To: Robot arm design team
Subject: Kick-off, food-room handling arm

Our dealers keep losing work in food packing halls, where operators load machines and stack cartons by hand. They need a six-axis hollow-wrist industrial arm that they can install and service with hand tools. Plan for 400 a year.

It handles 12 kg, gripper included, with the load's centre up to 100 mm in front of the tool face and 80 mm off its axis. Reach is 1441 mm from the base axis to the wrist centre. Axis speeds, from foot to tool, are 260, 240, 260, 430, 450 and 720 °/s. Repeatability of ±0.05 mm suits the grippers. The arm must swing at least 300° about its base, and also reach behind itself over its own shoulder. Keep it below 160 kg for the dealers' lifting gear.

The halls are hosed down daily: IP65, food-grade lubricants, large surfaces light enough to show dirt. Tool hoses and cables, a bundle up to 30 mm across, must pass inside the forearm and through the tool face. Provide one air line of 4 mm bore at 5 bar, eight inputs and eight outputs near the elbow.

Fixed interfaces:
- Floor: four M16 anchors on a 298 mm square.
- Tool: seven M5 screws and one 5 mm pin, evenly spaced on a 66 mm circle round a 50 mm hole.
- Our existing cabinet: 200 V AC for six servo motors, 90 V DC for brakes, 5 V and RS-485 for encoders. Average draw is 1 kW.

If power fails the arm must hold its load, and it must know its position when power returns.

Works cost without the cabinet should stay below 15,000 dollars. We have machining, gear hobbing, sheet metal, welding, painting and assembly in house, and regular suppliers for castings, forgings, mouldings, extrusions, heat treatment, special gears, bearings and electronics.

---

**Twelve kilograms at full stretch**

I number the joints J1 at the foot to J6 at the tool. The reach splits into 75 mm from J1 forward to J2, 640 mm of lower arm, and a forearm whose wrist centre lies 700 mm ahead of J3 and 195 mm above it: 75 + 640 + √(700² + 195²) = 1441.7 mm.

The wrist centre is 87 mm behind the tool face, so the load's centre is 187 mm ahead of J5 and 80 mm aside. That gives 118 N × 0.203 m = 24 N m about J5 or J4, and 9.4 N m about J6. At full stretch the load alone puts 118 × 1.57 = 185 N m on J2. With the links I estimate 520 N m at J2 and 190 N m at J3, still to be tested.

I consider a spring or gas balancer for J2. It would allow a smaller motor, but it adds pivots and pockets that must be washed. A 6 N m motor through a 1:121 reducer gives 726 N m, or 620 after losses, so J2 holds the arm without one. J3 has 2.6 N m × 105 = 273, or 230 after losses.

J2 and J3 get bought cycloidal reducers, 162 and 133 mm across, with their main bearings built in. Their cases screw to the lower arm from its inner side, which keeps their screws off the outer side. The lower arm stands beside the forearm's path, its inner face 123 mm from the middle plane. The forearm's farthest corner sweeps about 120 mm round J4, so it passes by about 3 mm when the elbow folds back. Casting tolerances may use that up, so they must be summed, and the gap widened to suit, before release. An arm in the middle plane would block the reach over the shoulder.

**Keeping the middle open**

The tool bundle and the wrist motors' leads both go through J4. With a 14 mm sleeve beside a 30 mm bundle I need 44 mm; the bore's liner has 51. J4 lies above J3 so that its bore is open at the back, where the lines enter.

Wrist motors at the elbow would take weight off J2 and J3. But their drives need two tubes turning inside J4. With 3 mm walls and 1 mm gaps these leave 35 mm of the 51, too tight round a 30 mm bundle that twists. So both 50 mm square motors lie in a box on the forearm's side, and each drives a long hypoid pinion into the wrist. The wrist body hangs on one side only. A fork would be stiffer, but would close in the lines just where they cross from the tube to the flange.

J1 also needs an open middle, for the harness. A hollow reducer there, and three more in the forearm and wrist, would be compact, but four of them sit badly with the cost aim. J1, J4, J5 and J6 instead use a spur pair followed by a bought, lapped hypoid pair. J4 and J5 share one 20:30 spur pair, and J6 has a 25:25 pair; we hob both and have them hardened. For J1 I use 20:88 teeth and a 2:45 hypoid, ratio 99; the motor lies crosswise in the base and leaves the middle to a cable tube of 58 mm bore.

| Joint | Ratio | Rated / peak, N m | Motor speed at the asked joint speed |
|---|---|---|---|
| J1 | 99 | 480 / 1000 | 4290 of 5000 rpm |
| J2 | 121 | 620 / 1030 | 4840 of 5000 |
| J3 | 105 | 230 / 610 | 4550 of 5000 |
| J4 | 75 | 36 / 90 | 5375 of 6000 |
| J5 | 72 | 34 / 75 | 5400 of 6000 |
| J6 | 30 | 13 / 30 | 3600 of 6000 |

J1 carries no weight, only inertia: the load at 1.64 m is 12 × 1.64² = 32 kg m², before the links are added.

J6 costs something. Its ring gear turns on the J5 axis and drives the flange through a mitre pair, so its motor must follow J5 too. With the 20:30 pair, which would give 20 N m, and both joints at full speed in the bad direction it would need 45 × (450 + 720) / 6 = 8775 rpm. It has 6000, so J6 would then be held to 350 °/s. Rather than put a motor beyond J5, I give J6 its own 25:25 spur pair, on the same centres. Its motor's pinion is 21.6 mm across, so its room and its hole in the motor plate are 24 mm wide, where J5's are 21 and 20. That makes 30 × 1170 / 6 = 5850 rpm, with 20 × 30 / 45 = 13 N m rated. Its hypoid pinion runs at the motor's speed, which the gear tests must cover.

Crossed-roller rings carry J1, J4, J5 and J6, because one thin ring takes tilt in both directions and leaves the bore free.

**Metal, and how we get it**

The lower arm, elbow, forearm and wrist are sand-cast A356 aluminium. At 400 a year patterns suit the cost aim better than dies, and the lower arm is a cored hollow with 9 mm walls. It needs four 42 mm core holes, which I put on its inner side and plug. The turret is ductile iron: it sits close to J1, where mass costs little torque. The elbow's web is 30 mm thick and solid between the J3 reducer and the J4 drum, because J1's swing bends it sideways there.

Round collars and caps are turned from 6061, and flat plates are laser-cut. Motors are bought frameless kits in four sizes, shrunk into frames sawn from extrusion. All six use the same encoder board and magnet holder.

We can't grind gear teeth. The J1 pair is therefore finish-hobbed in tempered 42CrMo4, so that no quench warps it afterwards. Its 0.08 mm of backlash at an 88 mm pitch radius, divided by 22.5, is 0.06 mm at full reach.

Two 16 mm hardened pins stop J2 just beyond its range. Peak torque plus gravity, 1550 N m at a lever of 96 mm, is 16 kN, which bends a pin with about 420 MPa. They are made for the drive's torque, not for a run into them at full speed. If the control fails they may break and the arm strike someone, so before release pins, buffers and lug must be resized for the loaded arm's energy at 240 °/s, with the motor still pushing, and tried with a loaded run.

**Keeping the hose water out**

Covers sit on rubber cut 1.2 mm thick and squeezed to 1. Turning joints have lip seals, most of them on nickel-plated tubes or wear sleeves. The lines rise through J1, leave the turret at the back and climb the lower arm outside, as a 22 mm harness. There it can be replaced without opening a gear room. A 70 mm post holds its upper clip away from the arm, so that the loop over J3 stays wide when the elbow folds. The air line is 6 mm tube with a 4 mm bore, unbroken from the base to the elbow.

Assembly starts with the base: cable tube, J1 motor, then the main bearing with its ring gear. The dome comes next, with the hypoid pinion already in it. Turret, lower arm with both reducers, elbow and forearm follow. The wrist is shimmed on the bench and fitted as a unit. Covers come last. The J2 to J6 motors hold the brakes, so they come out once the arm is propped, their oil is drained and their covers are off. The J1 motor is screwed in from the gear side, so there the dome must come off too. Four C cells behind a two-screw lid keep the turn counts.

**What the arm gives**

- Load: the rated torque is enough on J4 and J6 (24 N m of 36; 9.4 of 13). J5 needs 31 of 34, as its drive also takes J6's reaction; that leaves under 3 N m for the wrist's own weight and any extra loss in the gears, which must be measured. J2 and J3 rest on estimated link weights and are to be tested, as are the gears and bearings of all six joints.
- Reach: met, 1441 mm.
- Speeds: met with each joint alone, and by J6 when J5 runs at full speed against it, at 5850 of 6000 rpm. Loaded cycles are to be tested.
- Repeatability ±0.05 mm: to be tested, once J1 is changed. The J1 spur pair alone uses about ±0.03. That leaves its hypoid pair 0.04 × 73 / 1441 = 0.002 mm of backlash, which shims in steps of 0.02 can't set, so a play-free mesh must be designed.
- Base swing: met, 340°. Reach behind: met; with the lower arm upright and J3 at 180 of its 222°, the wrist centre is 700 − 75 = 625 mm behind J1.
- Mass: 145 kg against 160 isn't backed by a sum yet; parts, cables and oil must be added up.
- IP65: to be tested. I watch the slit cable entries and the foam under the J2 cover first.
- Light surfaces: met; the large castings are white. Food-grade oil: still to be chosen, and to be tested in the gears. The outside harness and the screw sockets need cleaning by hand.
- Tool bundle: it fits every bore, the tightest being J4's, with 37 mm left beside the wrist motors' leads; how it bends at the ends of J5's travel is to be tested.
- Air bore, inputs and outputs: met, with 4 mm, and 24 poles for 16 signals and their supply.
- Anchors, tool face and cabinet voltages: met: a 298 mm square, seven M5 and a 5 mm pin on 66 mm round a 50 mm hole, and 200, 90 and 5 V.
- Hand tools: hex keys free the covers and motors; a full service is still to be tried.
- Average draw of 1 kW: to be tested.
- Holding without power: met by sum. The J2 brake holds 12 × 121 = 1450 N m against 520, J3's 6 × 105 = 630 against 190, J4's 0.6 × 75 = 45 against 24, J5's 0.6 × 72 = 43 against 31, and J6's 0.6 × 30 = 18 against 9.4.
- Position memory: met, by the cells; about 7 Ah at under 1 mA lasts over 7000 hours.
- Works cost: not costed; quotes must be set against the 15,000 dollars before release. Hypoid pairs in place of four hollow reducers, sand castings and shared small parts serve it.

Stopping a runaway arm is missed. Only J2 has hard stops, and those aren't made for full speed; the controller alone limits the other joints. A fault there could swing the arm into someone, so J1 and J3 need full-speed hard stops too before release; they may cost some swing, but must leave J1 its 300° and J3 the reach behind. For all three joints I have to work out the loaded arm's energy, the travel over which buffers can take it, and the force that then reaches pins and castings. The model doesn't have this yet: its J2 stops aren't resized, and its J1 and J3 have no hard stops.

design.py (build123d, millimetres) builds the pieces and their assembly, and ends with product, the parts list, where each made piece names the folder of its shop programs. Its other words: bodies: what moves as one, the first standing still; joins: how the copies of a body hold; joints: a tree, each at 0 in the pose drawn; couples: gears, screws, belts and cables; cables: drawn only; order: each copy with the way it comes from, and how far; show: about six seconds of the product at work; stands: false if it is held, hung or bolted down; mounted: what a wall, door or bench holds; yearly: how many are made in a year; spec: the ratings, loads, sizes and flows of such a product; drives: what moves each axis; tools: tool points with their payload; tolerances: datums, sizes and fits that matter, by piece. Part 1 of 5:

FILE: design.py
"""Six-axis hollow-wrist handling robot, 12 kg at 1441 mm, in its white food-room version."""

import math
from bisect import bisect
from contextlib import contextmanager
from functools import cache, partial
from itertools import accumulate
from typing import NamedTuple

from build123d import *


X, Y, Z, O = Vector(1, 0, 0), Vector(0, 1, 0), Vector(0, 0, 1), Vector(0, 0, 0)
CUT = Mode.SUBTRACT

# ---------------------------------------------------------------- axes
J2_AHEAD, J2_HIGH, ARM_LONG, J4_ABOVE, J5_AHEAD, TOOL_AHEAD = 75, 450, 640, 195, 700, 87
LEAN = 14  # the lower arm leans back so far; the forearm stands square to it
J2_FORWARD, J2_BACK = 145, 90
J3_DOWN, J3_UP = 90, 222

# ---------------------------------------------------------------- joints between pieces
SLIP, WIDE_SLIP, SEATED = 0.04, 0.1, 0.008  # off a spigot, and one over 80 across; at a bearing's rings (k5, N7)
NIP, FLOAT = 0.15, 0.3  # under a collar, so that it clamps its bearing; before a motor's sprung rear bearing
RELIEF, PIN_PRESS = 0.3, 0.02  # off a spigot's end, so that only its flange seats; on a diamond pin's shank
BORE_POSITION, PIN_POSITION = 0.032, 0.028  # the zones of bores that two pieces hold in line, and of the reamed holes between them
GASKET, GASKET_GAP, SHIM = 1.2, 1, 0.5  # a gasket as cut and as squeezed; the middle size of a shim
PITCH = {2: 0.4, 2.5: 0.45, 3: 0.5, 4: 0.7, 5: 0.8, 6: 1, 8: 1.25, 10: 1.5}
CLEAR = {2: 2.4, 2.5: 2.9, 3: 3.4, 4: 4.5, 5: 5.5, 6: 6.6, 8: 9, 10: 11}
HEAD = {2: (3.8, 1.5), 2.5: (4.5, 2), 3: (5.5, 2.5), 4: (7, 3), 5: (8.5, 4), 6: (10, 5), 8: (13, 6), 10: (16, 8)}  # across, key
SINK = {2.5: 5, 3: 6, 4: 8, 5: 10, 6: 11, 8: 15}
DRILL_POINT = 140
BEARINGS = {"688": (8, 16, 5), "6900": (10, 22, 6), "6001": (12, 28, 8), "6003": (17, 35, 10), "6203": (17, 40, 12), "6205": (25, 52, 15),
            "7200": (10, 30, 9), "7201": (12, 32, 10), "32007": (35, 62, 18),
            "HK1210": (12, 16, 10), "HK1512": (15, 21, 12), "HK4520": (45, 52, 20), "AXK2542": (25, 42, 2), "AS2542": (25, 42, 1)}
KEYS = {2: (1.2, 1, 2), 3: (1.8, 1.4, 3), 5: (3, 2.3, 5), 6: (3.5, 2.8, 6), 10: (5, 3.3, 8)}  # DIN 6885: depth in the shaft, in the hub, height
WASHERS, HARD_WASHER = {3: (12, 1.2), 4: (14, 2), 8: (24, 4)}, (8.4, 15, 1.6)  # on shaft ends; ISO 7092 M8
WAVE_WASHERS = {16: (0.3, 3), 28: (0.45, 3), 40: (0.45, 4)}  # by the bore that they lie in: strip, waves
FREE_SHANK = {4: 2, 6: 2.5, 8: 6}  # a shaft end's thread starts so deep, so that its screw stretches over more than its diameter

# ---------------------------------------------------------------- base
FOOT, FOOT_THICK, ANCHOR_PITCH, ANCHOR_HOLE, ANCHOR_SEAT = 343, 22, 298, 20, 32  # for M16 anchors with ISO 7089 washers
BASE_REAR, BOX_SEAT, BASE_FRONT, BASE_SIDE, BASE_CHEEK, BASE_WALL = -171, -175, 160, 136, 128, 14
DECK, SHOULDER, BASE_TOP, BROW_CENTRE, BROW_R, COLLAR_R = 200, 244, 254, -22, 184, 122
CHAMBER_D, CHAMBER_FLOOR = 172, 174  # oil room of the J1 ring gear
DOME_X, DOME_Z, DOME_SEAT, DOME_R, DOME_TOP, CAP_TOP = 45, 197, 140, 121, 208, 238
LOBE_ANGLE, LOBE_R, LOBE_FLANGE_R, LOBE_FRONT = -75, 50, 68, 135  # the lobe ends behind the front anchor's head
J1_MOTOR_FACE, J1_MOTOR_SEAT, SPUR_FLOOR = -108, -115.5, -124
J1_POCKET, J1_POCKET_R = 145, 46  # the motor's seat is square, and stays clear of the needle bearing's
J1_MODULE, J1_PINION_TEETH, J1_WHEEL_TEETH = 2, 20, 88
J1_CENTRES = J1_MODULE * (J1_PINION_TEETH + J1_WHEEL_TEETH) / 2
J1_NEEDLE_AT, J1_WHEEL_AT, J1_BEARINGS_AT = 82, 126, (153, 186)  # along the hypoid pinion
J1_RING_AT, NECK_TOP, NECK_D, NECK_SKIRT, NECK_SEAT = 250, 302, 228, 231, 293
J1_TUBE, J1_TUBE_FOOT, J1_TUBE_SEAT, J1_TUBE_BOSS = (65, 58), 70, 166, 180
NECK_O_RING, J4_O_RING, HOLDER_O_RING, DRIVE_O_RING, PLATE_O_RING = (218, 2.5), (148, 2.5), (108, 2.5), (60, 1.5), (52, 1.5)
SPIGOT = 7  # reaches so far into a main bearing
LID_LOW, LID_HIGH, LID_OUT = 23, 206, 193
BOX_WIDE, BOX_HIGH, BOX_Z, BOX_LONG, PLATE_THICK, LID_THICK = 224, 90, 90, 64, 4, 3
BOX_SCREW_PITCH, BOX_OPENING, CLAMP_THICK = 70, (-68, 90, 27), 6  # the base's opening: from, to, half its height
HATCH_X, HATCH_Z, HATCH, HATCH_SEAT, HATCH_PITCH = -55, 105, 64, 140, 84

# ---------------------------------------------------------------- turret
TABLE_R, TABLE_LOW, TABLE_TOP, TURRET_HUB = 114, 305, 335, 130
J2_FACE, J2_COLLAR, J2_COLLAR_R, J2_WALL, J2_COVER_END = -112, -86, 101, -48, 138
STOP_R, STOP_D, STOP_LONG, STOP_DEEP, STOP_SEAT, STOP_BOSS, BUFFER_D = 102, 16, 18, 32, -99, 36, 32
LUG_ANGLE, LUG_WIDE, LUG_LONG, OVERRUN = 4, 34, 32, 2  # on the lower arm's inner side
COVER_WALL, CABLE_WAY, FOAM, FOAM_GAP = 5, 56, 8, 5.5  # foam as cut and as squeezed

# ---------------------------------------------------------------- lower arm: along it, front, back, inner side, outer side, fullness, widest line
ARM_INNER, ARM_WALL, J3_FACE = 123, 9, -102
ARM_ROWS = [(-80, -80, 80, ARM_INNER, 188, (2.2, 6), 136), (20, -77, 80, ARM_INNER, 194, (2.3, 6), 136), (70, -53, 85, ARM_INNER, 203, (2.5, 6), 136),
            (125, -24, 93, ARM_INNER, 206, (2.8, 6), 136), (190, -6, 101, ARM_INNER, 204, (3, 6), 136), (290, 3, 107, ARM_INNER, 200, (3.2, 6), 136),
            (390, 0, 103, ARM_INNER, 196, (3.2, 6), 136), (480, -13, 92, ARM_INNER, 193, (3.2, 6), 136), (560, -38, 78, ARM_INNER, 191, (3, 6), 136),
            (620, -63, 68, ARM_INNER, 188, (2.7, 6), 136), (706, -66, 66, ARM_INNER, 185, (2.5, 6), 136)]
ARM_HUB_R, ARM_HEAD_R = 83, 69
CORE_HOLES, CORE_HOLE_D = [(-40, 150), (-54, 270), (-51, 400), (-33, 515)], 42
ARM_BRACKETS, BRACKET_SEAT = [(-101, 205, -8), (-86, 517, 11)], -192  # x, z, lean
BRACKET_PITCH, BRACKET_THICK, CLIP_HOLE, CLIP_REACH, CLIP_POST, HARNESS_D, WRIST_HARNESS_D = 60, 6, 15, 22, 20, 22, 14
HARNESS_POST = 70  # holds the upper clip off the arm, so that the loop over J3 stays wide when the elbow folds back

# ---------------------------------------------------------------- elbow, from J3
WEB_OUT, WEB_IN, J3_COLLAR, J3_COLLAR_R, J3_COVER_END = -72, -42, -76, 74, 114
WEB_TOP, WEB_BLEND, DRUM_FOOT = 70, 10, 133  # the web's upper edge, its blend into the drum's back, and the drum's underside below J4
GUSSET_R = 32  # leads the drum's floor into the web's inner side
DRUM_REAR, DRUM_BREAK, DRUM_FRONT, DRUM_R, DRUM_NOSE_R, DRUM_MOUTH, RING_GEAR_WAY = 118, 195, 234, 103, 86, 172, 118
J4_RING_AT, J4_COLLAR_D, J4_COLLAR_END, J4_TUBE = 220, 162, 256, (65, 57)
TOP_PAD_X, TOP_PAD = 156, J4_ABOVE + 108  # for the user's equipment
BACK_PLATE_THICK, BACK_CIRCLE, BUSH_D, BUSH_CIRCLE = 4, 188, 86, 99
BACK_RIM = 15  # runs all round, and feeds the bosses of the back plate's screws from the top pad
J4_SLANT, J4_PINION_X, J4_OFFSET, J4_NOSE = 40, 182, 24, 58.5
J4_PAD, J4_HOUSING_Y, J4_HOUSING_D, J4_HOUSING_END, J4_PILOT_D, J4_COVER_END = 100, 15, 56, 106, 60, 238
J4_FLANGE_D, J4_FLANGE_FLATS = 91, 84  # the drive housing's flange, over its corners and its flats
MODULE, PINION_TEETH, WHEEL_TEETH, SPUR_ROOM, MOTOR_PLATE = 0.8, 20, 30, 20, 8  # the spur pair of J4 and J5
CENTRES = MODULE * (PINION_TEETH + WHEEL_TEETH) / 2
J6_TEETH, J6_SPUR_WAY = 25, 24  # of both J6 spur gears, on the same centres, as its motor must follow J5 too; the way for its pinion

# ---------------------------------------------------------------- forearm, along J4 from above J3
FOREARM_HUB, TUBE_R, TUBE_FROM, BOX_FROM, FOREARM_END, BOX_INNER, BOX_HALF = 95, 58, 259, 272, 547, -28, 60
SEAM_Y, SEAM_ANGLE, FOREARM_OUT = -60, 8, -114
TAIL_REAR, TAIL_IN, TAIL_OUT, TAIL_HALF = 478, -44, -104, 43  # the wrist housing's tail
WRIST_MOTOR_Z, SPUR_SWING, J5_PINION_Y, J6_PINION_Y, WRIST_NEEDLE_AT = 25.5, 16, -81, -84, 651
TAIL_RELIEF, CLAMP_RING = (500, 515, 2.5), (32, 5, 10)  # from, to, deep; thread, its length, length over all

# ---------------------------------------------------------------- wrist, from its centre
WRIST_IN, WRIST_SEAT, WRIST_OUT, J5_RING_AT = 54, 96, 106, 61
BODY_IN, BODY_SEAT, BODY_R, BEVEL_FLOOR, BEVEL_ROOM = 28.5, 47, 49, 33.5, 83
NOSE_REAR, NOSE_SEAT, NOSE_D, COLLAR_END, J6_RING_AT = 25, 53, 102, 75, 48
TOOL_BORE, TOOL_D, TOOL_HUB, TOOL_CIRCLE, FLANGE_CIRCLE, FLANGE_SEAT = 50, 78, 75, 66, 60, 82
J5_HUB_D, J5_HUB_CIRCLE, COLLAR_CIRCLE, CROSS_D = 45, 90.5, 94, 15
BEVEL_TEETH, BEVEL_PITCH = 36, (35.3, 39)  # the mitre pair's pitch radius at toe and heel
BOARD_D, BOARD_THICK, BOARD_PITCH, BOARD_FLAT, BOARD_HOLE, BOARD_PLUG, SPACER = 36, 1.6, 29, 13, 2.7, (4.5, -11), 2  # encoder board


class Hypoid(NamedTuple):
    """A high-ratio hypoid pair, whose pinion is a worm on the ring gear's face"""
    starts: int
    teeth: int
    head: float  # across the pinion's thread
    depth: float  # of that thread
    band: tuple  # the radii between which the ring's teeth run

    @property
    def reach(self):
        """From the pinion's axis to the tips of the ring's teeth."""
        return self.head / 2 - 0.75 * self.depth


J1_HYPOID, J4_HYPOID = Hypoid(2, 45, 34, 4.4, (62, 84)), Hypoid(1, 50, 17.5, 2, (46.5, 57))
J5_HYPOID, J6_HYPOID = Hypoid(1, 48, 11.5, 1.6, (27.5, 38)), Hypoid(1, 30, 11.5, 1.8, (27.5, 38))


class Motor(NamedTuple):
    """One size of servo motor. Its flange face is z = 0 and its shaft points to +z"""
    name: str
    square: float
    corners: float
    pilot: tuple  # across, high
    bolts: tuple  # thread, circle, length
    ties: tuple  # thread, circle, length
    flange: float
    frame: float
    shield: float
    spigot: float
    stator: tuple  # outside, bore, length, grams
    ends: float  # the end turns, within that length
    shrink: float  # the stack is so much larger than the frame's bore
    rotor: tuple  # bore, grams
    brake: tuple  # across, length, seat, flat, screw, circle, screw length, grams, N m
    shaft: tuple  # across, shoulder, tip, end thread
    key: tuple  # width, length
    front: str
    rear: str
    seal: tuple
    o_ring: tuple
    cap: tuple  # outside, inside, screw, circle, screw length
    rating: str

    @property
    def compact(self):
        """Both of its sockets stand on the cap."""
        return self.square <= 60


LARGE = Motor("Large", 130, 164, (110, 5), (8, 145, 30), (6, 126, 130), 18, 116, 10, 4, (114, 66, 72, 3500), 12, 0.09, (30, 1150), (100, 28, 23, 10, 4, 56, 16, 1350, 12),
              (19, 18, 42, 8), (6, 18), "6205", "6203", (25, 40, 7), (114, 2.5), (84, 68, 4, 76, 20), "200 V 1.9 kW 6 Nm 9 A, to 5000 rpm")
MEDIUM = Motor("Medium", 100, 130, (80, 3), (6, 115, 25), (4, 97, 105), 12, 93, 10, 4, (88, 54, 59, 1580), 9, 0.08, (20, 600), (70, 22, 16, 7, 4, 56, 16, 550, 6),
               (14, 10, 30, 4), (5, 14), "6003", "6001", (17, 28, 6), (82, 1.5), LARGE.cap, "200 V 0.8 kW 2.6 Nm 4.5 A, to 5000 rpm")
SMALL = Motor("Small", 50, 66, (40, 2.5), (3, 58, 14), (3, 46, 100), 10, 92, 6, 2.5, (40, 24, 67, 400), 4.5, 0.05, (12, 140), (36, 16, 10, 4.3, 2.5, 26, 12, 110, 0.6),
              (8, 14, 23, 3), (2, 6), "6900", "688", (10, 18, 4), (42, 1.5), (50, 38, 2.5, 43.6, 20), "200 V 0.4 kW 0.9 Nm 2.6 A, to 6000 rpm")
# J4 has less length and more width for the same torque; both work at 18 to 19 kPa of shear in the air gap, like the large motor.
ROLL = SMALL._replace(name="J4", square=60, corners=78, pilot=(50, 2.5), bolts=(3, 70, 14), ties=(3, 56, 75), frame=67,
                      stator=(50, 31, 42, 370), shrink=0.06, rotor=(12, 150), o_ring=(52, 1.5))
CAP_HIGH, CAP_END, SHIELD_BOSS, SOCKET_OFF = 15, 3, 3, 10
MAGNET, MAGNET_AT, HOLDER_LONG, HOLDER_STEM = (6, 2.5), 0.2, 4, (4, 5)  # its face lies so far inside the shield's boss, 1 from the sensor


class Ring(NamedTuple):
    """A crossed-roller ring with mounting holes, standing on z = 0"""
    bore: float
    outside: float
    wide: float
    split: float
    inner: tuple  # thread, circle, count
    outer: tuple
    grams: float

    @property
    def seat(self):
        """The bore that the outer ring slides into; the screws clamp it there."""
        return self.outside + (0.06 if self.outside > 200 else SLIP)


J1_RING = Ring(90, 210, 25, 148, (8, 112, 12), (8, 187, 12), 4900)
J4_RING = Ring(70, 140, 18, 102, (5, 82, 12), (5, 126, 8), 1450)
J5_RING = Ring(25, 80, 10, 50, (4, 35, 8), (3, 68, 8), 330)
J6_RING = Ring(70, 86, 8, 77, (), (), 100)


class Reducer(NamedTuple):
    """A cycloidal reducer. z = 0 is the face that lies on the lower arm, and the motor stands toward +z"""
    outside: float
    spigot: tuple  # across, deep
    carrier: float
    case_screws: tuple  # thread, circle, count, length
    carrier_screws: tuple
    input: float
    face: float  # the carrier's face
    motor_face: float
    ratio: int
    grams: tuple  # case, carrier, input gear

    @property
    def o_rings(self):
        """Round the case's spigot, and round the carrier's screws."""
        return (self.spigot[0] + 3, 1.5), (self.carrier - 9, 1.5)


CASE_WIDE, CARRIER_GRIP, CARRIER_DOWEL = 24, 8, (6, 14)
J2_REDUCER = Reducer(162, (130, 20), 104, (6, 147, 16, 35), (8, 84, 12, 25), 34, 41, J2_WALL - J2_FACE, 121, (2300, 4000, 300))
J3_REDUCER = Reducer(133, (104, 16), 86, (5, 119, 16, 35), (8, 62, 8, 25), 25, 38, WEB_IN - J3_FACE, 105, (1400, 2400, 150))


# ================================================================ places and outlines
def side(at, way):
    """The plane through at that looks along way."""
    way = Vector(way)
    return Plane(Vector(at), x_dir=Y if abs(way.X) > 0.9 and abs(way.Y) < 1e-6 else X - way * way.X, z_dir=way)


def flank(y):
    """The plane at y, drawn in x and z."""
    return Plane.XZ.offset(-y)


def polar(r, angle, centre=(0, 0)):
    return centre[0] + r * math.cos(math.radians(angle)), centre[1] + r * math.sin(math.radians(angle))


def spots(plane, points):
    return [plane.from_local_coords(Vector(*p)) for p in points]


def round_about(at, way, circle, count, start=0):
    """Points on a bolt circle: so many at even steps, or at the angles listed."""
    angles = [start + 360 * k / count for k in range(count)] if isinstance(count, int) else count
    return spots(side(at, way), [polar(circle / 2, a) for a in angles])


def bolt_circle(at, way, screws):
    """The places of (thread, circle, count) screws, half a step off x."""
    return round_about(at, way, screws[1], screws[2], 180 / screws[2])


def shifted(points, by):
    return [p + by for p in points]


def corners(wide, high, centre=(0, 0)):
    return [(centre[0] + a * wide / 2, centre[1] + b * high / 2) for a, b in ((-1, -1), (1, -1), (1, 1), (-1, 1))]


def outline(points, radius=0):
    """A face through corners (x, y) or (x, y, own radius)."""
    face = Face(Wire.make_polygon([Vector(*p[:2]) for p in points]))
    for p in points:
        if r := p[2] if len(p) > 2 else radius:
            face = face.fillet_2d(r, [face.vertices().sort_by_distance(Vector(*p[:2]))[0]])
    return face if face.normal_at().Z > 0 else -face


def disc(centre, d):
    return Face(Wire.make_circle(d / 2, Plane(Vector(*centre))))


def teardrop(centre, r, angle, reach, tip_r):
    """A large circle and a small one, reach away at angle, with their tangents."""
    tip, spread = polar(reach, angle, centre), math.degrees(math.acos((r - tip_r) / reach))
    a, b, c = (Vector(*polar(r, angle + t, centre)) for t in (spread, 180, -spread))
    d, e, f = (Vector(*polar(tip_r, angle + t, tip)) for t in (-spread, 0, spread))
    return Face(Wire([Edge.make_three_point_arc(a, b, c), Edge.make_line(c, d), Edge.make_three_point_arc(d, e, f), Edge.make_line(f, a)]))


def prism(face, plane, long):
    return Solid.extrude(plane * face, plane.z_dir * long)


def blend(*sections, smooth=False):
    """Flanks from one (face, plane) to the next."""
    return Solid.make_loft([(plane * face).outer_wire() for face, plane in sections], ruled=not smooth)


def crowned(solid, way, radius):
    """The solid with the edges of its farthest face rounded."""
    return solid.fillet(radius, solid.faces().sort_by(Axis(O, way))[-1].edges())


def block(x0, x1, y0, y1, z0, z1):
    return Solid.make_box(x1 - x0, y1 - y0, z1 - z0, Plane((x0, y0, z0)))


def rod(at, way, d, long):
    return Solid.make_cylinder(d / 2, long, side(at, way))


def spun(profile, at=O, way=Z):
    """A solid of revolution from (radius, height) corners."""
    return side(at, way) * Solid.revolve(Face(Wire.make_polygon([Vector(r, 0, z) for r, z in profile])), 360, Axis.Z)


def gear_outline(module, teeth, backlash):
    """Involute teeth of 20 degrees, the first on +x."""
    pitch = module * teeth / 2
    base, root, tip = pitch * math.cos(math.radians(20)), pitch - 1.25 * module, pitch + module
    roll = lambda r: math.tan(a := math.acos(min(base / r, 1))) - a
    half = lambda r: math.degrees((math.pi * module / 2 - backlash) / (2 * pitch) + roll(pitch) - roll(r))
    start, edges = max(base, root), []
    for k in range(teeth):
        at = lambda r, hand, k=k: Vector(*polar(r, 360 * k / teeth + hand * half(r)))
        for hand in (-1, 1):
            edges.append(Edge.make_three_point_arc(at(start, hand), at((start + tip) / 2, hand), at(tip, hand)))
            if root < base:
                edges.append(Edge.make_line(at(root, hand), at(base, hand)))
        edges += [Edge.make_line(at(tip, -1), at(tip, 1)), Edge.make_line(at(root, 1), at(root, -1, k + 1))]
    face = Face(Wire(edges))
    return face if face.normal_at().Z > 0 else -face


# ================================================================ machined features
class Feature(NamedTuple):
    """Something that a tool cuts. at: where it starts; way: out of the metal; above: how far it clears outward."""
    kind: str
    name: str
    at: list
    way: Vector
    d: float = 0
    depth: float = 0
    above: float = 0
    extra: float = 0


def face(name, at, way):
    return Feature("face", name, [Vector(at)], way)


def bore(name, at, way, d, depth, above=0, lead=0.5):
    """A round seat with a flat floor and a lead-in."""
    return Feature("bore", name, at if isinstance(at, list) else [Vector(at)], way, d, depth, above, lead)


def boss(name, at, way, d, long):
    """An outside diameter that is cut to size, from its end at the point."""
    return Feature("boss", name, [Vector(at)], way, d, long)


def drill(name, at, way, d, depth, above=0):
    return Feature("drill", name, at, way, d, depth, above)


def ream(name, at, way, d, depth):
    return Feature("ream", name, at, way, d, depth)


def tap(name, at, way, thread, depth, above=0, pitch=None):
    return Feature("tap", name, at, way, thread, depth, above, pitch or PITCH[thread])


def sink(name, at, way, d, above):
    """A counterbore or spot face whose floor lies at the points."""
    return Feature("sink", name, at, way, d, 0, above)


def sunk(name, at, way, thread, grip, above):
    """Counterbore and clearance hole for a cap screw whose head bears at the points."""
    return [sink(name, at, way, SINK[thread], above), drill(name, at, way, CLEAR[thread], grip + 0.2)]


def slot(name, ends, way, wide, depth):
    return Feature("slot", name, ends, way, wide, depth)


def o_ring_groove(at, way, inside, cord):
    return Feature("groove", "O-ring groove", [Vector(at)], way, inside + cord, 0.75 * cord, 0, {1.5: 2, 2.5: 3.4}[cord])


def back_face(name, at, way, d, wide, hole):
    """A face on the far side of a wall, reached through a hole in it."""
    return Feature("back", name, at, way, d, wide, 0, hole)


def back_pocket(name, at, way, square, wide, corner):
    """A square face with round corners on the far side of a wall, reached through a hole in its middle."""
    return Feature("pocket", name, at, way, square, wide, 0, corner)


def cup_seat(number):
    """The bore that grips a needle bearing's drawn cup: R7, at its tight end."""
    return BEARINGS[number][1] - {"HK1210": 0.035, "HK1512": 0.04, "HK4520": 0.06}[number]


def zero_mark(at, way):
    return drill("zero mark", [Vector(at)], way, 2, 0.8, 1)


def plug_hole(at, way, depth):
    """For a DIN 906 M8 x 1 plug."""
    return tap("oil plug", [Vector(at)], way, 8, depth, 1, pitch=1)


def flats(name, way, across, count, top, depth):
    """Flats at even steps round z."""
    return Feature("flats", name, [way * top], way, across, depth, 0, count)


def point_of(d):
    """Drills over 25 are flat-bottomed."""
    return d / 2 / math.tan(math.radians(DRILL_POINT / 2)) if d <= 25 else 0


def tap_drill(f):
    """Diameter and depth of the hole under a thread."""
    return round((f.d - f.extra) * 20) / 20, f.depth + 3 * f.extra


def removed(f):
    """The solids that a feature takes away."""
    r, top = f.d / 2, f.above or 0.2
    if f.kind == "slot":
        a, b = f.at
        plane = Plane(a - f.way * f.depth, x_dir=b - a, z_dir=f.way)
        return [prism(outline(corners((b - a).length, f.d, ((b - a).length / 2, 0))), plane, f.depth + top),
                *(rod(p - f.way * f.depth, f.way, f.d, f.depth + top) for p in f.at)]
    if f.kind == "flats":
        return [prism(outline(corners(f.d, 2 * f.d, (f.d, 0))), side(f.at[0], f.way).rotated((0, 0, 360 * k / f.extra)), -f.depth) for k in range(f.extra)]
    if f.kind == "pocket":
        return [prism(outline(corners(f.d, f.d), f.extra), side(p, f.way), -f.depth) for p in f.at]
    if f.kind in ("face", "boss"):
        return []
    if f.kind == "tap":
        core, deep = tap_drill(f)
        profile = [(0, top), (r, top), (r, -f.depth), (core / 2, -f.depth), (core / 2, -deep), (0, -deep - point_of(core))]
    elif f.kind == "ream":
        profile = [(0, top), (r, top), (r, -f.depth), (r - 0.1, -f.depth), (r - 0.1, -f.depth - 0.6), (0, -f.depth - 0.6 - point_of(f.d - 0.2))]
    elif f.kind == "drill":
        profile = [(0, top), (r, top), (r, -f.depth), (0, -f.depth - point_of(f.d))]
    elif f.kind == "groove":
        profile = [(r - f.extra / 2, top), (r + f.extra / 2, top), (r + f.extra / 2, -f.depth), (r - f.extra / 2, -f.depth)]
    elif f.kind == "back":
        profile = [(0, 0), (r, 0), (r, -f.depth), (0, -f.depth)]
    elif f.kind == "bore" and f.extra:
        profile = [(0, top), (r + f.extra, top), (r + f.extra, 0), (r, -f.extra), (r, -f.depth), (0, -f.depth)]
    else:
        profile = [(0, top), (r, top), (r, -f.depth), (0, -f.depth)]
    return [spun(profile, p, f.way) for p in f.at]


def machined(blank, features):
    with BuildPart() as piece:
        add(blank)
        for feature in features:
            if solids := removed(feature):
                add(solids, mode=CUT, clean=False)
    return piece.part


class Round(NamedTuple):
    """A turned piece about z: (diameter, z) corners outside and inside, from low to high, and what is milled afterwards."""
    outside: list
    inside: list
    features: list = []
    chamfer: float = 0.5


def steps(z, *rows):
    """Corners of cylinders that follow each other from z on: each row is a diameter and where it ends."""
    return [corner for (d, end), start in zip(rows, (z, *(row[1] for row in rows))) for corner in ((d, start), (d, end))]


def half_section(shape):
    """The (radius, z) outline of a turned piece, with its square outside corners chamfered."""
    inside = shape.inside or steps(shape.outside[0][1], (0, shape.outside[-1][1]))
    path = [Vector(d / 2, z) for d, z in shape.outside + inside[::-1]]
    path = [p for k, p in enumerate(path) if (p - path[k - 1]).length > 1e-6]
    out = []
    for k, p in enumerate(path):
        a, b = p - path[k - 1], path[(k + 1) % len(path)] - p
        size = min(shape.chamfer, 0.35 * a.length, 0.35 * b.length)
        if p.X > 0 and size > 0.15 and a.normalized().cross(b.normalized()).Z > 0.99:
            out += [p - a.normalized() * size, p + b.normalized() * size]
        else:
            out.append(p)
    on_axis = lambda k: out[k % len(out)].X == 0
    return [(p.X, p.Y) for k, p in enumerate(out) if not (on_axis(k) and (on_axis(k - 1) and on_axis(k + 1)))]


def turned(shape):
    with BuildPart() as blank:
        with BuildSketch(Plane.XZ):
            Polygon(*half_section(shape), align=None)
        revolve(axis=Axis.Z)
    return machined(blank.part, shape.features)


def keyway(bore_d, wide, z0, z1):
    return block(0, bore_d / 2 + KEYS[wide][1], -wide / 2, wide / 2, z0, z1)


def keyseat(shaft_d, key, z):
    wide, long = key
    return slot("keyseat", [Vector(shaft_d / 2, 0, z + k * (long - wide) / 2) for k in (-1, 1)], X, wide, KEYS[wide][0])


def cut_sheet(shape, thick, holes=(), windows=()):
    """A flat piece on z = 0; holes are (points, diameter)."""
    with BuildPart() as piece:
        with BuildSketch():
            add(shape)
            for window in windows:
                add(window, mode=CUT)
            for points, d in holes:
                with Locations(*points):
                    Circle(d / 2, mode=CUT)
        extrude(amount=thick)
    return piece.part


# ================================================================ flowing bodies
def section(x, y0, y1, z0, z1, n, mid, slope):
    """The outline across X at x: y0 to y1 wide at height mid, z0 to z1 high; n is its fullness above and below, slope the draft."""
    y, half, edges = (y0 + y1) / 2, (y1 - y0) / 2, []
    for high, power in zip((z1 - mid, z0 - mid), n):
        lean = min(slope * abs(high), 0.6 * half)
        turns = [k * math.pi / 400 for k in range(401)]
        rise = [abs(math.sin(t)) ** (2 / power) if 0 < k < 400 else 0 for k, t in enumerate(turns)]
        fine = [Vector(x, y + (half - lean * r) * math.copysign(abs(math.cos(t)) ** (2 / power), math.cos(t)), mid + high * r) for t, r in zip(turns, rise)]
        run = [0, *accumulate((b - a).length for a, b in zip(fine, fine[1:]))]
        marks = [(bisect(run, s := run[-1] * k / 12) - 1, s) for k in range(1, 12)]
        points = [fine[0], *(fine[i] + (fine[i + 1] - fine[i]) * ((s - run[i]) / (run[i + 1] - run[i])) for i, s in marks), fine[-1]]
        ways = [Vector(0, -lean, way * high).normalized() * (run[-1] / 12) for way in (1, -1)]
        edges.append(Edge.make_spline(points, ways, parameters=list(range(13)), scale=False))
    return Wire(edges)


def domed(row, depth):
    """Rows that close an end with a dome."""
    x, y0, y1, z0, z1, n, mid = row
    y = (y0 + y1) / 2
    return [(x + depth * (1 - math.sqrt(1 - f * f)), y + (y0 - y) * f, y + (y1 - y) * f, mid + (z0 - mid) * f, mid + (z1 - mid) * f, n, mid)
            for f in (0.12, 0.2, 0.3, 0.4, 0.5, 0.6, 0.7, 0.8, 0.87, 0.93, 0.97, 0.99, 1)]


def even(rows):
    """Rows at even steps, on curves that pass through the given ones and never overshoot them."""
    flat = [(*r[:5], *r[5], r[6]) for r in rows]
    gaps = [math.hypot(b[0] - a[0], max(abs(v - u) for u, v in zip(a[1:5], b[1:5]))) for a, b in zip(flat, flat[1:])]
    rates = [[(v - u) / h for u, v in zip(a, b)] for a, b, h in zip(flat, flat[1:], gaps)]
    slopes = [rates[0], *([2 * p * q / (p + q) if p * q > 0 else 0 for p, q in zip(a, b)] for a, b in zip(rates, rates[1:])), rates[-1]]
    out, count = [], min(max(round(sum(gaps) / 15), 20), 40)
    for i in range(count):
        s, k = i * sum(gaps) / (count - 1), 0
        while k < len(gaps) - 1 and s > gaps[k]:
            s, k = s - gaps[k], k + 1
        t, h = s / gaps[k], gaps[k]
        r = [(1 + 2 * t) * (1 - t) ** 2 * a + t * (1 - t) ** 2 * h * p + t * t * (3 - 2 * t) * b + t * t * (t - 1) * h * q
             for a, b, p, q in zip(flat[k], flat[k + 1], slopes[k], slopes[k + 1])]
        out.append((*r[:5], (r[5], r[6]), r[7]))
    return out


def flowing(rows, at, wall=0, start=0, end=0, draft=1.5):
    """A smooth solid along the plane's x through rows, its ends domed over start and end; with wall, the room inside it."""
    rows = [(r[0], r[1] + wall, r[2] - wall, r[3] + wall, r[4] - wall, *r[5:]) for r in rows]
    rows = even((domed(rows[0], start) if start else rows[:1]) + rows[1:-1] + (domed(rows[-1], -end)[::-1] if end else rows[-1:]))
    return Solid.make_loft([at * section(*r, math.tan(math.radians(draft))) for r in rows])


# ================================================================ base
DOME_AT = (DOME_X, DOME_Z)
J1_MOTOR_AT = polar(J1_CENTRES, LOBE_ANGLE, DOME_AT)
DOME_SCREWS = [polar(110, a, DOME_AT) for a in (-12, 25, 68, 115, 162, 205, 250)]
LOBE_SCREWS = [polar(61, a, J1_MOTOR_AT) for a in (25, LOBE_ANGLE)]
DOWEL_ANGLE = 47  # of the dome's round dowel; a diamond pin stands opposite
DOME_DOWELS = [polar(110, DOWEL_ANGLE + a, DOME_AT) for a in (0, 180)]
DOME_PLUGS = [(15, 283), (52, 108)]  # oil in, oil out
DOME_SCREW_SEAT, LOBE_SCREW_SEAT, DOME_PLUG_SEAT, CAP_CIRCLE, CAP_SEAT = 165, 151, 176, 100, 213
DOME_SPOT_FACE = 13  # runs out of the dome's slope at the rim screws' seat, and leaves no thin lip
J1_MOTOR_BOLTS = [polar(LARGE.bolts[1] / 2, a, J1_MOTOR_AT) for a in (45, 135, 225, 315)]
LID_SCREWS, LID_SCREW_SEAT = [(y, z) for y in (-116, 120) for z in (36, 168)], BASE_FRONT + 4
BOX_SCREWS = [p for wide in (BOX_WIDE - 16, BOX_SCREW_PITCH) for p in corners(wide, BOX_HIGH - 16, (0, BOX_Z))]
CLAMP_SCREWS = [(y, BOX_Z + z) for y in (BOX_OPENING[0] - 7, BOX_OPENING[1] + 7) for z in (-18, 4)]
HATCH_SCREWS = [(HATCH_X + k * HATCH_PITCH / 2, HATCH_Z) for k in (-1, 1)]
EARTH_AT, EARTH_LUG = Vector(-100, -BASE_SIDE + 1, 50), Vector(BOX_SEAT, -97, BOX_Z)  # for the cabinet's earth cable, and for the power socket's
CHEEK_PLUGS, BASE_DRAIN = spots(flank(1 - BASE_CHEEK), [(149, 83 + 19 * k) for k in range(3)]), Vector(BASE_REAR + 1, -96, 30)
ANCHORS = spots(Plane.XY, corners(ANCHOR_PITCH, ANCHOR_PITCH))
FRONT_OPENING = [(J1_MOTOR_FACE, 27), (113, 27), (113, 186), (J1_MOTOR_FACE, 186)]


def dome_outline(r, reach, tip_r):
    return teardrop(DOME_AT, r, LOBE_ANGLE, reach, tip_r)


def lobe_flange():
    """Covers the J1 motor's pilot bore."""
    return (disc(J1_MOTOR_AT, 2 * LOBE_FLANGE_R) - outline(corners(100, 400, (LOBE_FRONT + 50, DOME_Z)))).faces()[0]


def dome_seat():
    return (dome_outline(DOME_R, J1_CENTRES, LOBE_R) + lobe_flange()).faces()[0]


def spur_room():
    return dome_outline(99, J1_CENTRES, 32)


def base_hull(inset, floor):
    """The base's ten-sided body under its sloping shoulders."""
    half = [(BASE_REAR + inset, 112 - inset / 2), (-118 + inset / 3, BASE_SIDE - inset), (95, BASE_SIDE - inset),
            (120, BASE_CHEEK - inset), (BASE_FRONT - inset, BASE_CHEEK - inset, 0)]
    plan = outline([(x, -y, *r) for x, y, *r in half] + half[::-1], 6)
    shoulders = blend((disc((BROW_CENTRE, 0), 2 * (BROW_R - inset)), Plane.XY.offset(DECK - inset - 0.5)),
                      (disc((0, 0), 2 * (COLLAR_R - inset)), Plane.XY.offset(SHOULDER - inset)))
    return prism(plan, Plane.XY.offset(floor), DECK - inset - floor).fuse(shoulders & prism(plan, Plane.XY.offset(floor), BASE_TOP)).clean()


@cache
def base_casting():
    with BuildPart() as room:  # for the J1 motor, the cables and the cells
        add(base_hull(BASE_WALL, 20))
        add(rod(Z * (CHAMBER_FLOOR - 10), Z, CHAMBER_D + 20, 90), mode=CUT)
        add(rod(Z * 226, Z, 2 * COLLAR_R - 30, 30), mode=CUT)
        add(rod(Z * 160, Z, 88, 10), mode=CUT)
        add(rod((DOME_X, -DOME_SEAT, DOME_Z), Y, 70, 75), mode=CUT)
        add(prism(dome_outline(DOME_R - 10, J1_CENTRES, 44), flank(SPUR_FLOOR + 9), 30), mode=CUT)
        add(block(J1_MOTOR_AT[0] - LARGE.square / 2 - 2, BASE_FRONT, -DOME_SEAT, J1_MOTOR_FACE, 0, 162), mode=CUT)
        add(rod(EARTH_AT, Y, 22, 23), mode=CUT)
    with BuildPart() as base:
        with BuildSketch():
            RectangleRounded(FOOT, FOOT, 14)
        extrude(amount=FOOT_THICK)
        fillet(base.edges().group_by(Axis.Z)[-1], 3)
        add(base_hull(0, FOOT_THICK - 4))
        add(rod(Z * (SHOULDER - 6), Z, 2 * COLLAR_R - 2, BASE_TOP - SHOULDER + 6))
        add(prism(dome_seat(), flank(SPUR_FLOOR + 6), DOME_SEAT + SPUR_FLOOR + 6))
        add(block(BASE_FRONT, FOOT, -BASE_CHEEK, BASE_CHEEK, FOOT_THICK + 1, BASE_TOP), mode=CUT)
        add(prism(outline(corners(HATCH_PITCH + 18, HATCH + 20, (HATCH_X, HATCH_Z)), 8), flank(HATCH_SEAT), 10))
        add(prism(outline(corners(BOX_WIDE, BOX_HIGH, (0, BOX_Z)), 5), Plane.YZ.offset(BOX_SEAT), 14))
        add(room.part, mode=CUT)
        # The foot bears on its corners, and is relieved between them.
        add([block(-FOOT, FOOT, -75, 75, -1, 5), block(-100, 100, -FOOT, FOOT, -1, 3), block(-100, 45, -FOOT, FOOT, -1, 7)], mode=CUT)
        add(spun([(0, J1_TUBE_BOSS), (44, J1_TUBE_BOSS), (44, CHAMBER_FLOOR), (CHAMBER_D / 2, CHAMBER_FLOOR),
                  (CHAMBER_D / 2, BASE_TOP + 1), (0, BASE_TOP + 1)]), mode=CUT)
        add(prism(spur_room(), flank(SPUR_FLOOR), 30), mode=CUT)
        add(prism(outline(FRONT_OPENING, 3), Plane.YZ.offset(BASE_FRONT - 24), 24), mode=CUT)
        left, right, half = BOX_OPENING
        add(prism(outline(corners(right - left, 2 * half, ((left + right) / 2, BOX_Z)), 10), Plane.YZ.offset(BOX_SEAT - 1), 22), mode=CUT)
        add(prism(outline(corners(HATCH, HATCH, (HATCH_X, HATCH_Z)), 6), flank(HATCH_SEAT + 1), 20), mode=CUT)
    return base.part

BASE_FEATURES = [
    face("foot", O, -Z), drill("anchor holes", ANCHORS, -Z, ANCHOR_HOLE, FOOT_THICK),
    back_face("anchor seats", shifted(ANCHORS, Z * (FOOT_THICK - 2)), -Z, ANCHOR_SEAT, 3, ANCHOR_HOLE),
    face("neck seat", Z * BASE_TOP, Z), bore("J1 bearing seat", Z * BASE_TOP, Z, J1_RING.seat, BASE_TOP - J1_RING_AT),
    bore("cable tube seat", Z * J1_TUBE_BOSS, Z, J1_TUBE_FOOT, J1_TUBE_BOSS - J1_TUBE_SEAT), bore("cable way", Z * J1_TUBE_SEAT, Z, J1_TUBE[1], 7, lead=0),
    tap("J1 bearing", round_about(Z * J1_RING_AT, Z, *J1_RING.outer[1:], 15), Z, 8, 19),
    face("dome seat", Y * -DOME_SEAT, -Y), bore("J1 motor pilot", spots(flank(-DOME_SEAT), [J1_MOTOR_AT]), -Y, LARGE.pilot[0], DOME_SEAT + J1_MOTOR_FACE + 3),
    back_pocket("J1 motor seat", spots(flank(J1_MOTOR_FACE), [J1_MOTOR_AT]), -Y, J1_POCKET, 8, J1_POCKET_R),
    back_face("lead-in of the pilot", spots(flank(J1_MOTOR_FACE - 0.6), [J1_MOTOR_AT]), -Y, LARGE.pilot[0] + 1.2, 8, LARGE.pilot[0]),
    bore("needle bearing seat", (DOME_X, SPUR_FLOOR, DOME_Z), -Y, cup_seat("HK4520"), -SPUR_FLOOR - J1_NEEDLE_AT),
    bore("pinion way", (DOME_X, -J1_NEEDLE_AT, DOME_Z), -Y, 48, 24, lead=0),
    *sunk("J1 motor screws", spots(flank(J1_MOTOR_SEAT), J1_MOTOR_BOLTS), -Y, 8, J1_MOTOR_FACE - J1_MOTOR_SEAT, DOME_SEAT + J1_MOTOR_SEAT + 1),
    tap("dome", spots(flank(-DOME_SEAT), DOME_SCREWS + LOBE_SCREWS), -Y, 6, 12), ream("dome dowels", spots(flank(-DOME_SEAT), DOME_DOWELS), -Y, 8, 10),
    sink("earth point", [EARTH_AT], -Y, 20, 3), tap("earth point", [EARTH_AT], -Y, 8, 14),
    sink("blanked holes", CHEEK_PLUGS, -Y, 11, 3), tap("blanked holes", CHEEK_PLUGS, -Y, 6, 10), sink("drain plug", [BASE_DRAIN], -X, 11, 3), tap("drain plug", [BASE_DRAIN], -X, 6, 15),
    face("front cover seat", X * BASE_FRONT, X), tap("front cover", spots(Plane.YZ.offset(BASE_FRONT), LID_SCREWS), X, 5, 11),
    face("connector box seat", X * BOX_SEAT, -X), tap("connector box", spots(Plane.YZ.offset(BOX_SEAT), BOX_SCREWS), -X, 5, 12.4),
    tap("earth lug", [EARTH_LUG], -X, 5, 11), tap("cable clamp", spots(Plane.YZ.offset(BOX_SEAT), CLAMP_SCREWS), -X, 5, 11),
    face("battery hatch", Y * HATCH_SEAT, Y), tap("battery lid", spots(flank(HATCH_SEAT), HATCH_SCREWS), Y, 4, 10.5)]


def make_base():
    """The base holds the J1 motor low and crosswise, under the oil room of the ring gear."""
    return machined(base_casting(), BASE_FEATURES)


@cache
def dome_casting():
    seat = -DOME_SEAT - GASKET_GAP
    with BuildPart() as dome:
        add(blend((dome_outline(DOME_R, J1_CENTRES, LOBE_R), flank(seat)), (dome_outline(DOME_R - 0.5, J1_CENTRES, LOBE_R - 0.5), flank(-152)),
                  (dome_outline(DOME_R - 4, J1_CENTRES - 2, LOBE_R - 2), flank(-164)),
                  (dome_outline(109, 98, 44), flank(-175)), (dome_outline(96, 76, 40), flank(-187)), (dome_outline(81, 50, 41), flank(-198)),
                  (dome_outline(64, 22, 44), flank(-DOME_TOP)), smooth=True))
        add(prism(lobe_flange(), flank(seat), LOBE_SCREW_SEAT + seat + 1))
        room = blend((spur_room(), flank(seat + 1)), (dome_outline(98, J1_CENTRES, 31), flank(-163)),
                     (dome_outline(88, 74, 33), flank(-179)), (dome_outline(56, 20, 38), flank(-197)))
        room = room.cut(rod((DOME_X, -J1_BEARINGS_AT[0], DOME_Z), -Y, 80, 60),
                        *(rod((x, -163.5, z), -Y, 22, 40) for x, z in DOME_PLUGS), *(rod(p, Y, 14, 16) for p in CAP_SCREWS))
        add(room, mode=CUT)
    return dome.part


DOME_BORE, DOME_BEARING = BEARINGS["32007"][1:]
CAP_SCREWS = round_about((DOME_X, -DOME_TOP, DOME_Z), -Y, CAP_CIRCLE, 3, 90)
DOME_FEATURES = [
    face("seat", Y * (-DOME_SEAT - GASKET_GAP), Y), face("hub", Y * -J1_BEARINGS_AT[0], Y),
    bore("inner bearing seat", (DOME_X, -J1_BEARINGS_AT[0], DOME_Z), Y, DOME_BORE - SEATED, DOME_BEARING),
    bore("between the bearings", (DOME_X, -J1_BEARINGS_AT[0] - DOME_BEARING, DOME_Z), Y, DOME_BORE - 8, 20, lead=0),
    ream("dowels", spots(flank(-DOME_SEAT - GASKET_GAP), DOME_DOWELS), Y, 8, 11),
    face("cap seat", Y * -DOME_TOP, -Y), bore("outer bearing seat", (DOME_X, -DOME_TOP, DOME_Z), -Y, DOME_BORE - SEATED, DOME_TOP - J1_BEARINGS_AT[1]),
    tap("cap", CAP_SCREWS, -Y, 5, 10),
    sink("rim screws", spots(flank(-DOME_SCREW_SEAT), DOME_SCREWS), -Y, DOME_SPOT_FACE, 22),
    drill("rim screws", spots(flank(-DOME_SCREW_SEAT), DOME_SCREWS), -Y, CLEAR[6], DOME_SCREW_SEAT - DOME_SEAT - GASKET_GAP + 0.2),
    *sunk("lobe screws", spots(flank(-LOBE_SCREW_SEAT), LOBE_SCREWS), -Y, 6, 10, 36),
    sink("oil plugs", spots(flank(-DOME_PLUG_SEAT), DOME_PLUGS), -Y, 15, 30), tap("oil plugs", spots(flank(-DOME_PLUG_SEAT), DOME_PLUGS), -Y, 8, 15.5)]


def make_dome():
    """The domed cover closes the J1 spur pair and carries the hypoid pinion's two tapered bearings."""
    return machined(dome_casting(), DOME_FEATURES)


def make_dome_gasket():
    opening = (spur_room() + disc(J1_MOTOR_AT, LARGE.pilot[0])).faces()[0]
    return cut_sheet(dome_seat(), GASKET, [(DOME_SCREWS, 12.4), (LOBE_SCREWS, 6.6), (DOME_DOWELS, 8.4)], [opening])


CAP_O_RING = (70, 2.5)
PINION_CAP = Round([(DOME_BORE - SLIP, DOME_TOP - 3), (DOME_BORE - SLIP, DOME_TOP), (122, DOME_TOP),
                    (122, 212), (106, 220), (84, 225), (70, 231), (52, 235.5), (28, CAP_TOP)],
                   steps(DOME_TOP - 3, (55, 226), (0, CAP_TOP)),
                   [o_ring_groove(Z * DOME_TOP, -Z, *CAP_O_RING), *sunk("screws", round_about(Z * CAP_SEAT, Z, CAP_CIRCLE, 3, 90), Z, 5, CAP_SEAT - DOME_TOP, 13)])


def make_pinion_cap():
    return turned(PINION_CAP)


@cache
def front_cover_casting():
    seat = BASE_FRONT + GASKET_GAP
    face_at = lambda inset: prism(outline([(150, LID_LOW - 5), (167 - inset, LID_LOW - 5), (LID_OUT - inset, 190), (LID_OUT - inset, 220), (150, 220)]), flank(200), 400)
    rim = [(-BASE_CHEEK + 2, LID_LOW), (BASE_CHEEK, LID_LOW), (BASE_CHEEK, LID_HIGH), (-BASE_CHEEK + 2, LID_HIGH)]
    with BuildPart() as cover:
        add(blend((outline(rim, 4), Plane.YZ.offset(seat)),
                  (outline([(-102, LID_LOW + 1), (120, LID_LOW + 1), (120, 189), (-102, 189)], 9), Plane.YZ.offset(LID_OUT + 1))))
        add(face_at(0), mode=Mode.INTERSECT)
        fillet(cover.faces().sort_by(SortBy.AREA)[-2].edges(), 4)
        # The visor reaches back over the base's shoulders.
        add(prism(outline([(136, -96), (seat + 2, -96), (seat + 2, 122), (136, 122)], 1) - disc((BROW_CENTRE, 0), 2 * BROW_R - 1),
                  Plane.XY.offset(LID_HIGH - COVER_WALL), COVER_WALL))
        hollow = blend((outline([(-109, 27), (113, 27), (113, 197), (-109, 197)], 6), Plane.YZ.offset(seat - 1)),
                       (outline([(-96, 29), (111, 29), (111, 183), (-96, 183)], 6), Plane.YZ.offset(LID_OUT)))
        notches = lambda wide, x: [solid for y, z in LID_SCREWS
                                   for solid in removed(slot("", [Vector(200, y, z), Vector(200, y + math.copysign(15, y), z)], X, wide, 200 - x))]
        add((hollow & face_at(COVER_WALL + 0.5)).cut(*notches(20, seat - 2)), mode=CUT)
        add(notches(12, LID_SCREW_SEAT + 1.5), mode=CUT)
    return cover.part


FRONT_COVER_FEATURES = [face("seat", X * (BASE_FRONT + GASKET_GAP), -X), *sunk("screws", spots(Plane.YZ.offset(LID_SCREW_SEAT), LID_SCREWS), X, 5, 3, 3)]


def make_front_cover():
    return machined(front_cover_casting(), FRONT_COVER_FEATURES)


def make_front_gasket():
    rim = [(-BASE_CHEEK + 1, LID_LOW), (BASE_CHEEK, LID_LOW), (BASE_CHEEK, DECK), (-BASE_CHEEK + 1, DECK)]
    return cut_sheet(outline(rim, 3), GASKET, [(LID_SCREWS, 5.5)], [outline(FRONT_OPENING, 3)])


BROW_THICK = 8


def make_brow_seal():
    """Seals the visor's edge against the base."""
    with BuildPart() as seal:
        with BuildSketch():
            with Locations((BROW_CENTRE, 0)):
                Circle(BROW_R + 4)
                Circle(BROW_R - 5, mode=CUT)
            with Locations((BASE_FRONT, 0)):
                Rectangle(100, 186, mode=Mode.INTERSECT)
            add(outline([(134, 93), (141, 87), (161, 108), (154, 114)]))
        extrude(amount=BROW_THICK)
    return seal.part


@cache
def connector_box_casting():
    with BuildPart() as box:
        with BuildSketch(Plane.YZ.offset(BOX_SEAT - GASKET_GAP)):
            with Locations((0, BOX_Z)):
                RectangleRounded(BOX_WIDE, BOX_HIGH, 5)
                RectangleRounded(BOX_WIDE - 10, BOX_HIGH - 10, 3, mode=CUT)
            with Locations(*BOX_SCREWS):
                RectangleRounded(13, 13, 4)
        extrude(amount=-BOX_LONG)
    return box.part


BOX_END = BOX_SEAT - GASKET_GAP - BOX_LONG
CONNECTOR_BOX_FEATURES = [face("base side", X * (BOX_SEAT - GASKET_GAP), X), face("plate side", X * BOX_END, -X),
                          drill("screws", spots(Plane.YZ.offset(BOX_END), BOX_SCREWS), -X, 5.5, BOX_LONG + 0.2)]


def make_connector_box():
    return machined(connector_box_casting(), CONNECTOR_BOX_FEATURES)


def make_connector_gasket():
    return cover_gasket(*(outline(corners(BOX_WIDE - inset, BOX_HIGH - inset, (0, BOX_Z)), 5) for inset in (0, 14)), BOX_SCREWS, 5)


class Panel(NamedTuple):
    """A rectangular connector on the plate."""
    name: str
    at: tuple
    window: tuple
    holes: tuple
    grams: float
    rating: str


PANEL_SOCKETS = [Panel("Power socket", (-20, BOX_Z), (82, 35), (103, 32), 260, "size 16 B, 6 poles 690 V 40 A, 36 poles 250 V 10 A and a leading earth"),
                 Panel("Signal socket", (72, BOX_Z), (52, 36), (58, 46), 160, "72 poles, 50 V 3 A")]
AIR_INLET, CLAMP_WAYS = (-88, BOX_Z), [(-20, BOX_Z), (66, BOX_Z)]
CONNECTOR_PLATE_FEATURES = [tap("sockets", spots(Plane.XY.offset(PLATE_THICK), [p for s in PANEL_SOCKETS for p in corners(*s.holes, s.at)]), Z, 4, PLATE_THICK + 1.5),
                            tap("air inlet", spots(Plane.XY.offset(PLATE_THICK), [AIR_INLET]), Z, 12, PLATE_THICK + 2, pitch=1)]


def connector_plate_blank():
    return cut_sheet(outline(corners(BOX_WIDE, BOX_HIGH, (0, BOX_Z)), 5), PLATE_THICK, [(BOX_SCREWS, 5.5)],
                     [outline(corners(*s.window, s.at), 2) for s in PANEL_SOCKETS])


def make_connector_plate():
    return machined(connector_plate_blank(), CONNECTOR_PLATE_FEATURES)


def make_cable_clamp():
    """Two split grommets drop into it and grip the lines behind the sockets, so that J1's twist ends here"""
    (left, right, _), low, high = BOX_OPENING, BOX_Z - 26, BOX_Z + 11
    return cut_sheet(outline(corners(right - left + 29, high - low, ((left + right) / 2, (low + high) / 2)), 4), CLAMP_THICK, [(CLAMP_SCREWS, 5.5), (CLAMP_WAYS, 32)])


def hatch_outline():
    return outline(corners(HATCH_PITCH + 16, HATCH + 18), 8)


HATCH_HOLES = [([(k * HATCH_PITCH / 2, 0) for k in (-1, 1)], 4.5)]


def make_battery_lid():
    return cut_sheet(hatch_outline(), LID_THICK, HATCH_HOLES)


def make_battery_gasket():
    return cut_sheet(hatch_outline(), GASKET, HATCH_HOLES, [outline(corners(HATCH, HATCH), 6)])


# ================================================================ J1 gearing
J1_RING_TOP = J1_RING_AT + J1_RING.wide
J1_SEAL, TUBE_SEAL = (TURRET_HUB, 160, 12), (65, 80, 8)
NECK_VENT = Vector(NECK_D / 2 - 3, 0, 284)
NECK_RING = Round([(NECK_SKIRT, BASE_TOP + NIP), (NECK_SKIRT, 272), (NECK_D, 276), (NECK_D, NECK_TOP)],
                  steps(BASE_TOP + NIP, (J1_RING.seat, J1_RING_TOP), (J1_RING.split + 6, NECK_TOP - J1_SEAL[2]), (J1_SEAL[1], NECK_TOP)),
                  [*(slot("room for a screw's head", list(ends), Z, SINK[8], NECK_TOP - NECK_SEAT)  # open to the rim, so that no water stands in it
                     for ends in zip(*(round_about(Z * NECK_TOP, Z, circle, J1_RING.outer[2], 15) for circle in (J1_RING.outer[1], NECK_D)))),
                   drill("screws", round_about(Z * NECK_SEAT, Z, *J1_RING.outer[1:], 15), Z, CLEAR[8], NECK_SEAT - J1_RING_TOP + 0.2),
                   o_ring_groove(Z * (BASE_TOP + NIP), -Z, *NECK_O_RING),
                   sink("vent plug", [NECK_VENT], X, 11, 4), tap("vent plug", [NECK_VENT], X, 6, 10),
                   drill("vent", [NECK_VENT - X * 12], X, 4, 24), zero_mark((NECK_D / 2, 0, NECK_TOP - 5), X)], 1)


def make_neck_ring():
    """Clamps the J1 bearing's outer ring and holds its seal."""
    return turned(NECK_RING)


J1_TUBE_TOP = TABLE_TOP - 11
J1_CABLE_TUBE = Round(steps(J1_TUBE_SEAT, (J1_TUBE_FOOT - WIDE_SLIP, J1_TUBE_BOSS), (J1_TUBE[0], J1_TUBE_TOP)), steps(J1_TUBE_SEAT, (J1_TUBE[1], J1_TUBE_TOP)), [], 1)


def make_j1_cable_tube():
    return turned(J1_CABLE_TUBE)


class Spur(NamedTuple):
    module: float
    teeth: int
    blank: Round
    face: tuple  # the teeth run from, to
    key: float
    backlash: float  # off each tooth


def spur(module, teeth, backlash, bore_d, key, face_width, hub=None, features=()):
    tip = module * (teeth + 2)
    rows = [(tip, face_width), hub] if hub else [(tip, face_width)]
    return Spur(module, teeth, Round(steps(0, *rows), steps(0, (bore_d, rows[-1][1])), list(features), 0.3), (0, face_width), key, backlash)


def spur_gear(gear):
    with BuildPart() as piece:
        add(turned(gear.blank))
        with BuildSketch():
            Circle(gear.module * (gear.teeth / 2 + 2))
            add(gear_outline(gear.module, gear.teeth, gear.backlash), mode=CUT)
        extrude(amount=gear.face[1], mode=CUT)
        add(keyway(gear.blank.inside[0][0], gear.key, -1, gear.blank.inside[-1][1] + 1), mode=CUT)
    return piece.part


# The shop can't grind teeth. The J1 pair is finish-hobbed in tempered steel (370 MPa on the flanks at rated torque), so that no quench warps it:
# its backlash of 0.08 is 0.06 mm at full reach. The small pairs are hardened after hobbing, and theirs is 0.015 mm at the flange
J1_PINION = spur(J1_MODULE, J1_PINION_TEETH, 0.04, LARGE.shaft[0], LARGE.key[0], 24)
J1_WHEEL = spur(J1_MODULE, J1_WHEEL_TEETH, 0.04, 35, 10, 22, (58, 24), [drill("lightening holes", round_about(Z * 22, Z, 116, 10), Z, 25, 22.2)])
SPUR_PINION = spur(MODULE, PINION_TEETH, 0.048, SMALL.shaft[0], SMALL.key[0], 9)
SPUR_WHEEL = spur(MODULE, WHEEL_TEETH, 0.048, 10, 3, 8, (14.5, 16.5))
J6_SPUR_PINION = spur(MODULE, J6_TEETH, 0.048, SMALL.shaft[0], SMALL.key[0], 9)
J6_SPUR_WHEEL = spur(MODULE, J6_TEETH, 0.048, 10, 3, 8, (14.5, 16.5))


def make_j1_pinion():
    return spur_gear(J1_PINION)


def make_j1_wheel():
    return spur_gear(J1_WHEEL)


def make_spur_pinion():
    return spur_gear(SPUR_PINION)


def make_spur_wheel():
    return spur_gear(SPUR_WHEEL)


def make_j6_spur_pinion():
    return spur_gear(J6_SPUR_PINION)


def make_j6_spur_wheel():
    return spur_gear(J6_SPUR_WHEEL)


J1_SPACER = J1_BEARINGS_AT[0] - J1_WHEEL_AT - J1_WHEEL.blank.outside[-1][1]


def make_j1_spacer(thick=J1_SPACER):
    """Ground to the thickness that sets the hypoid pinion along its axis."""
    return cut_sheet(disc((0, 0), 43), thick, [([(0, 0)], 35.3)])


def make_gear_shim(ring, outside):
    """Lies between a ring gear and its bearing. It is cut from strip in steps of 0.02, and the one that gives the backlash is fitted."""
    thread, circle, count = ring.inner
    return cut_sheet(disc((0, 0), outside), SHIM, [([(0, 0)], ring.bore + 0.4), ([polar(circle / 2, 360 * k / count) for k in range(count)], CLEAR[thread])])


make_j1_shim, make_j4_shim, make_j5_shim = (partial(make_gear_shim, *size) for size in ((J1_RING, 144), (J4_RING, 99), (J5_RING, 47)))


# ================================================================ turret
J2_AT = (J2_AHEAD, J2_HIGH)
J2_COVER_SCREWS = [(128, 541), (178, 351), (-36, 351), (-38, 468)]
J2_COVER_GRIPS = [25, 15, 10, 15]  # each head bears where its spot face runs out of the wall's slope
J1_SCREW_ANGLES, J1_HOLD_ANGLES, J1_SCREW_SEAT = [0, 30, 60, 90, 120, 150, 180, 210, 330], [240, 300], 316
STOP_BEYOND = OVERRUN + math.degrees(math.asin((LUG_WIDE + BUFFER_D) / 2 / STOP_R))
STOP_ANGLES = [LUG_ANGLE + J2_FORWARD + STOP_BEYOND, LUG_ANGLE - J2_BACK - STOP_BEYOND]  # from upright, forward
J2_STOPS = [polar(STOP_R, 90 - a, J2_AT) for a in STOP_ANGLES]
TURRET_BRACKET = Vector(-25, -104, TABLE_TOP)
TURRET_PLUGS = [Vector(J2_AHEAD + k * 18, -58, 549) for k in (-1, 0, 1)]  # oil in, a blanked hole for a lifting eye, vent
COVER_FLOOR = TABLE_TOP + FOAM_GAP
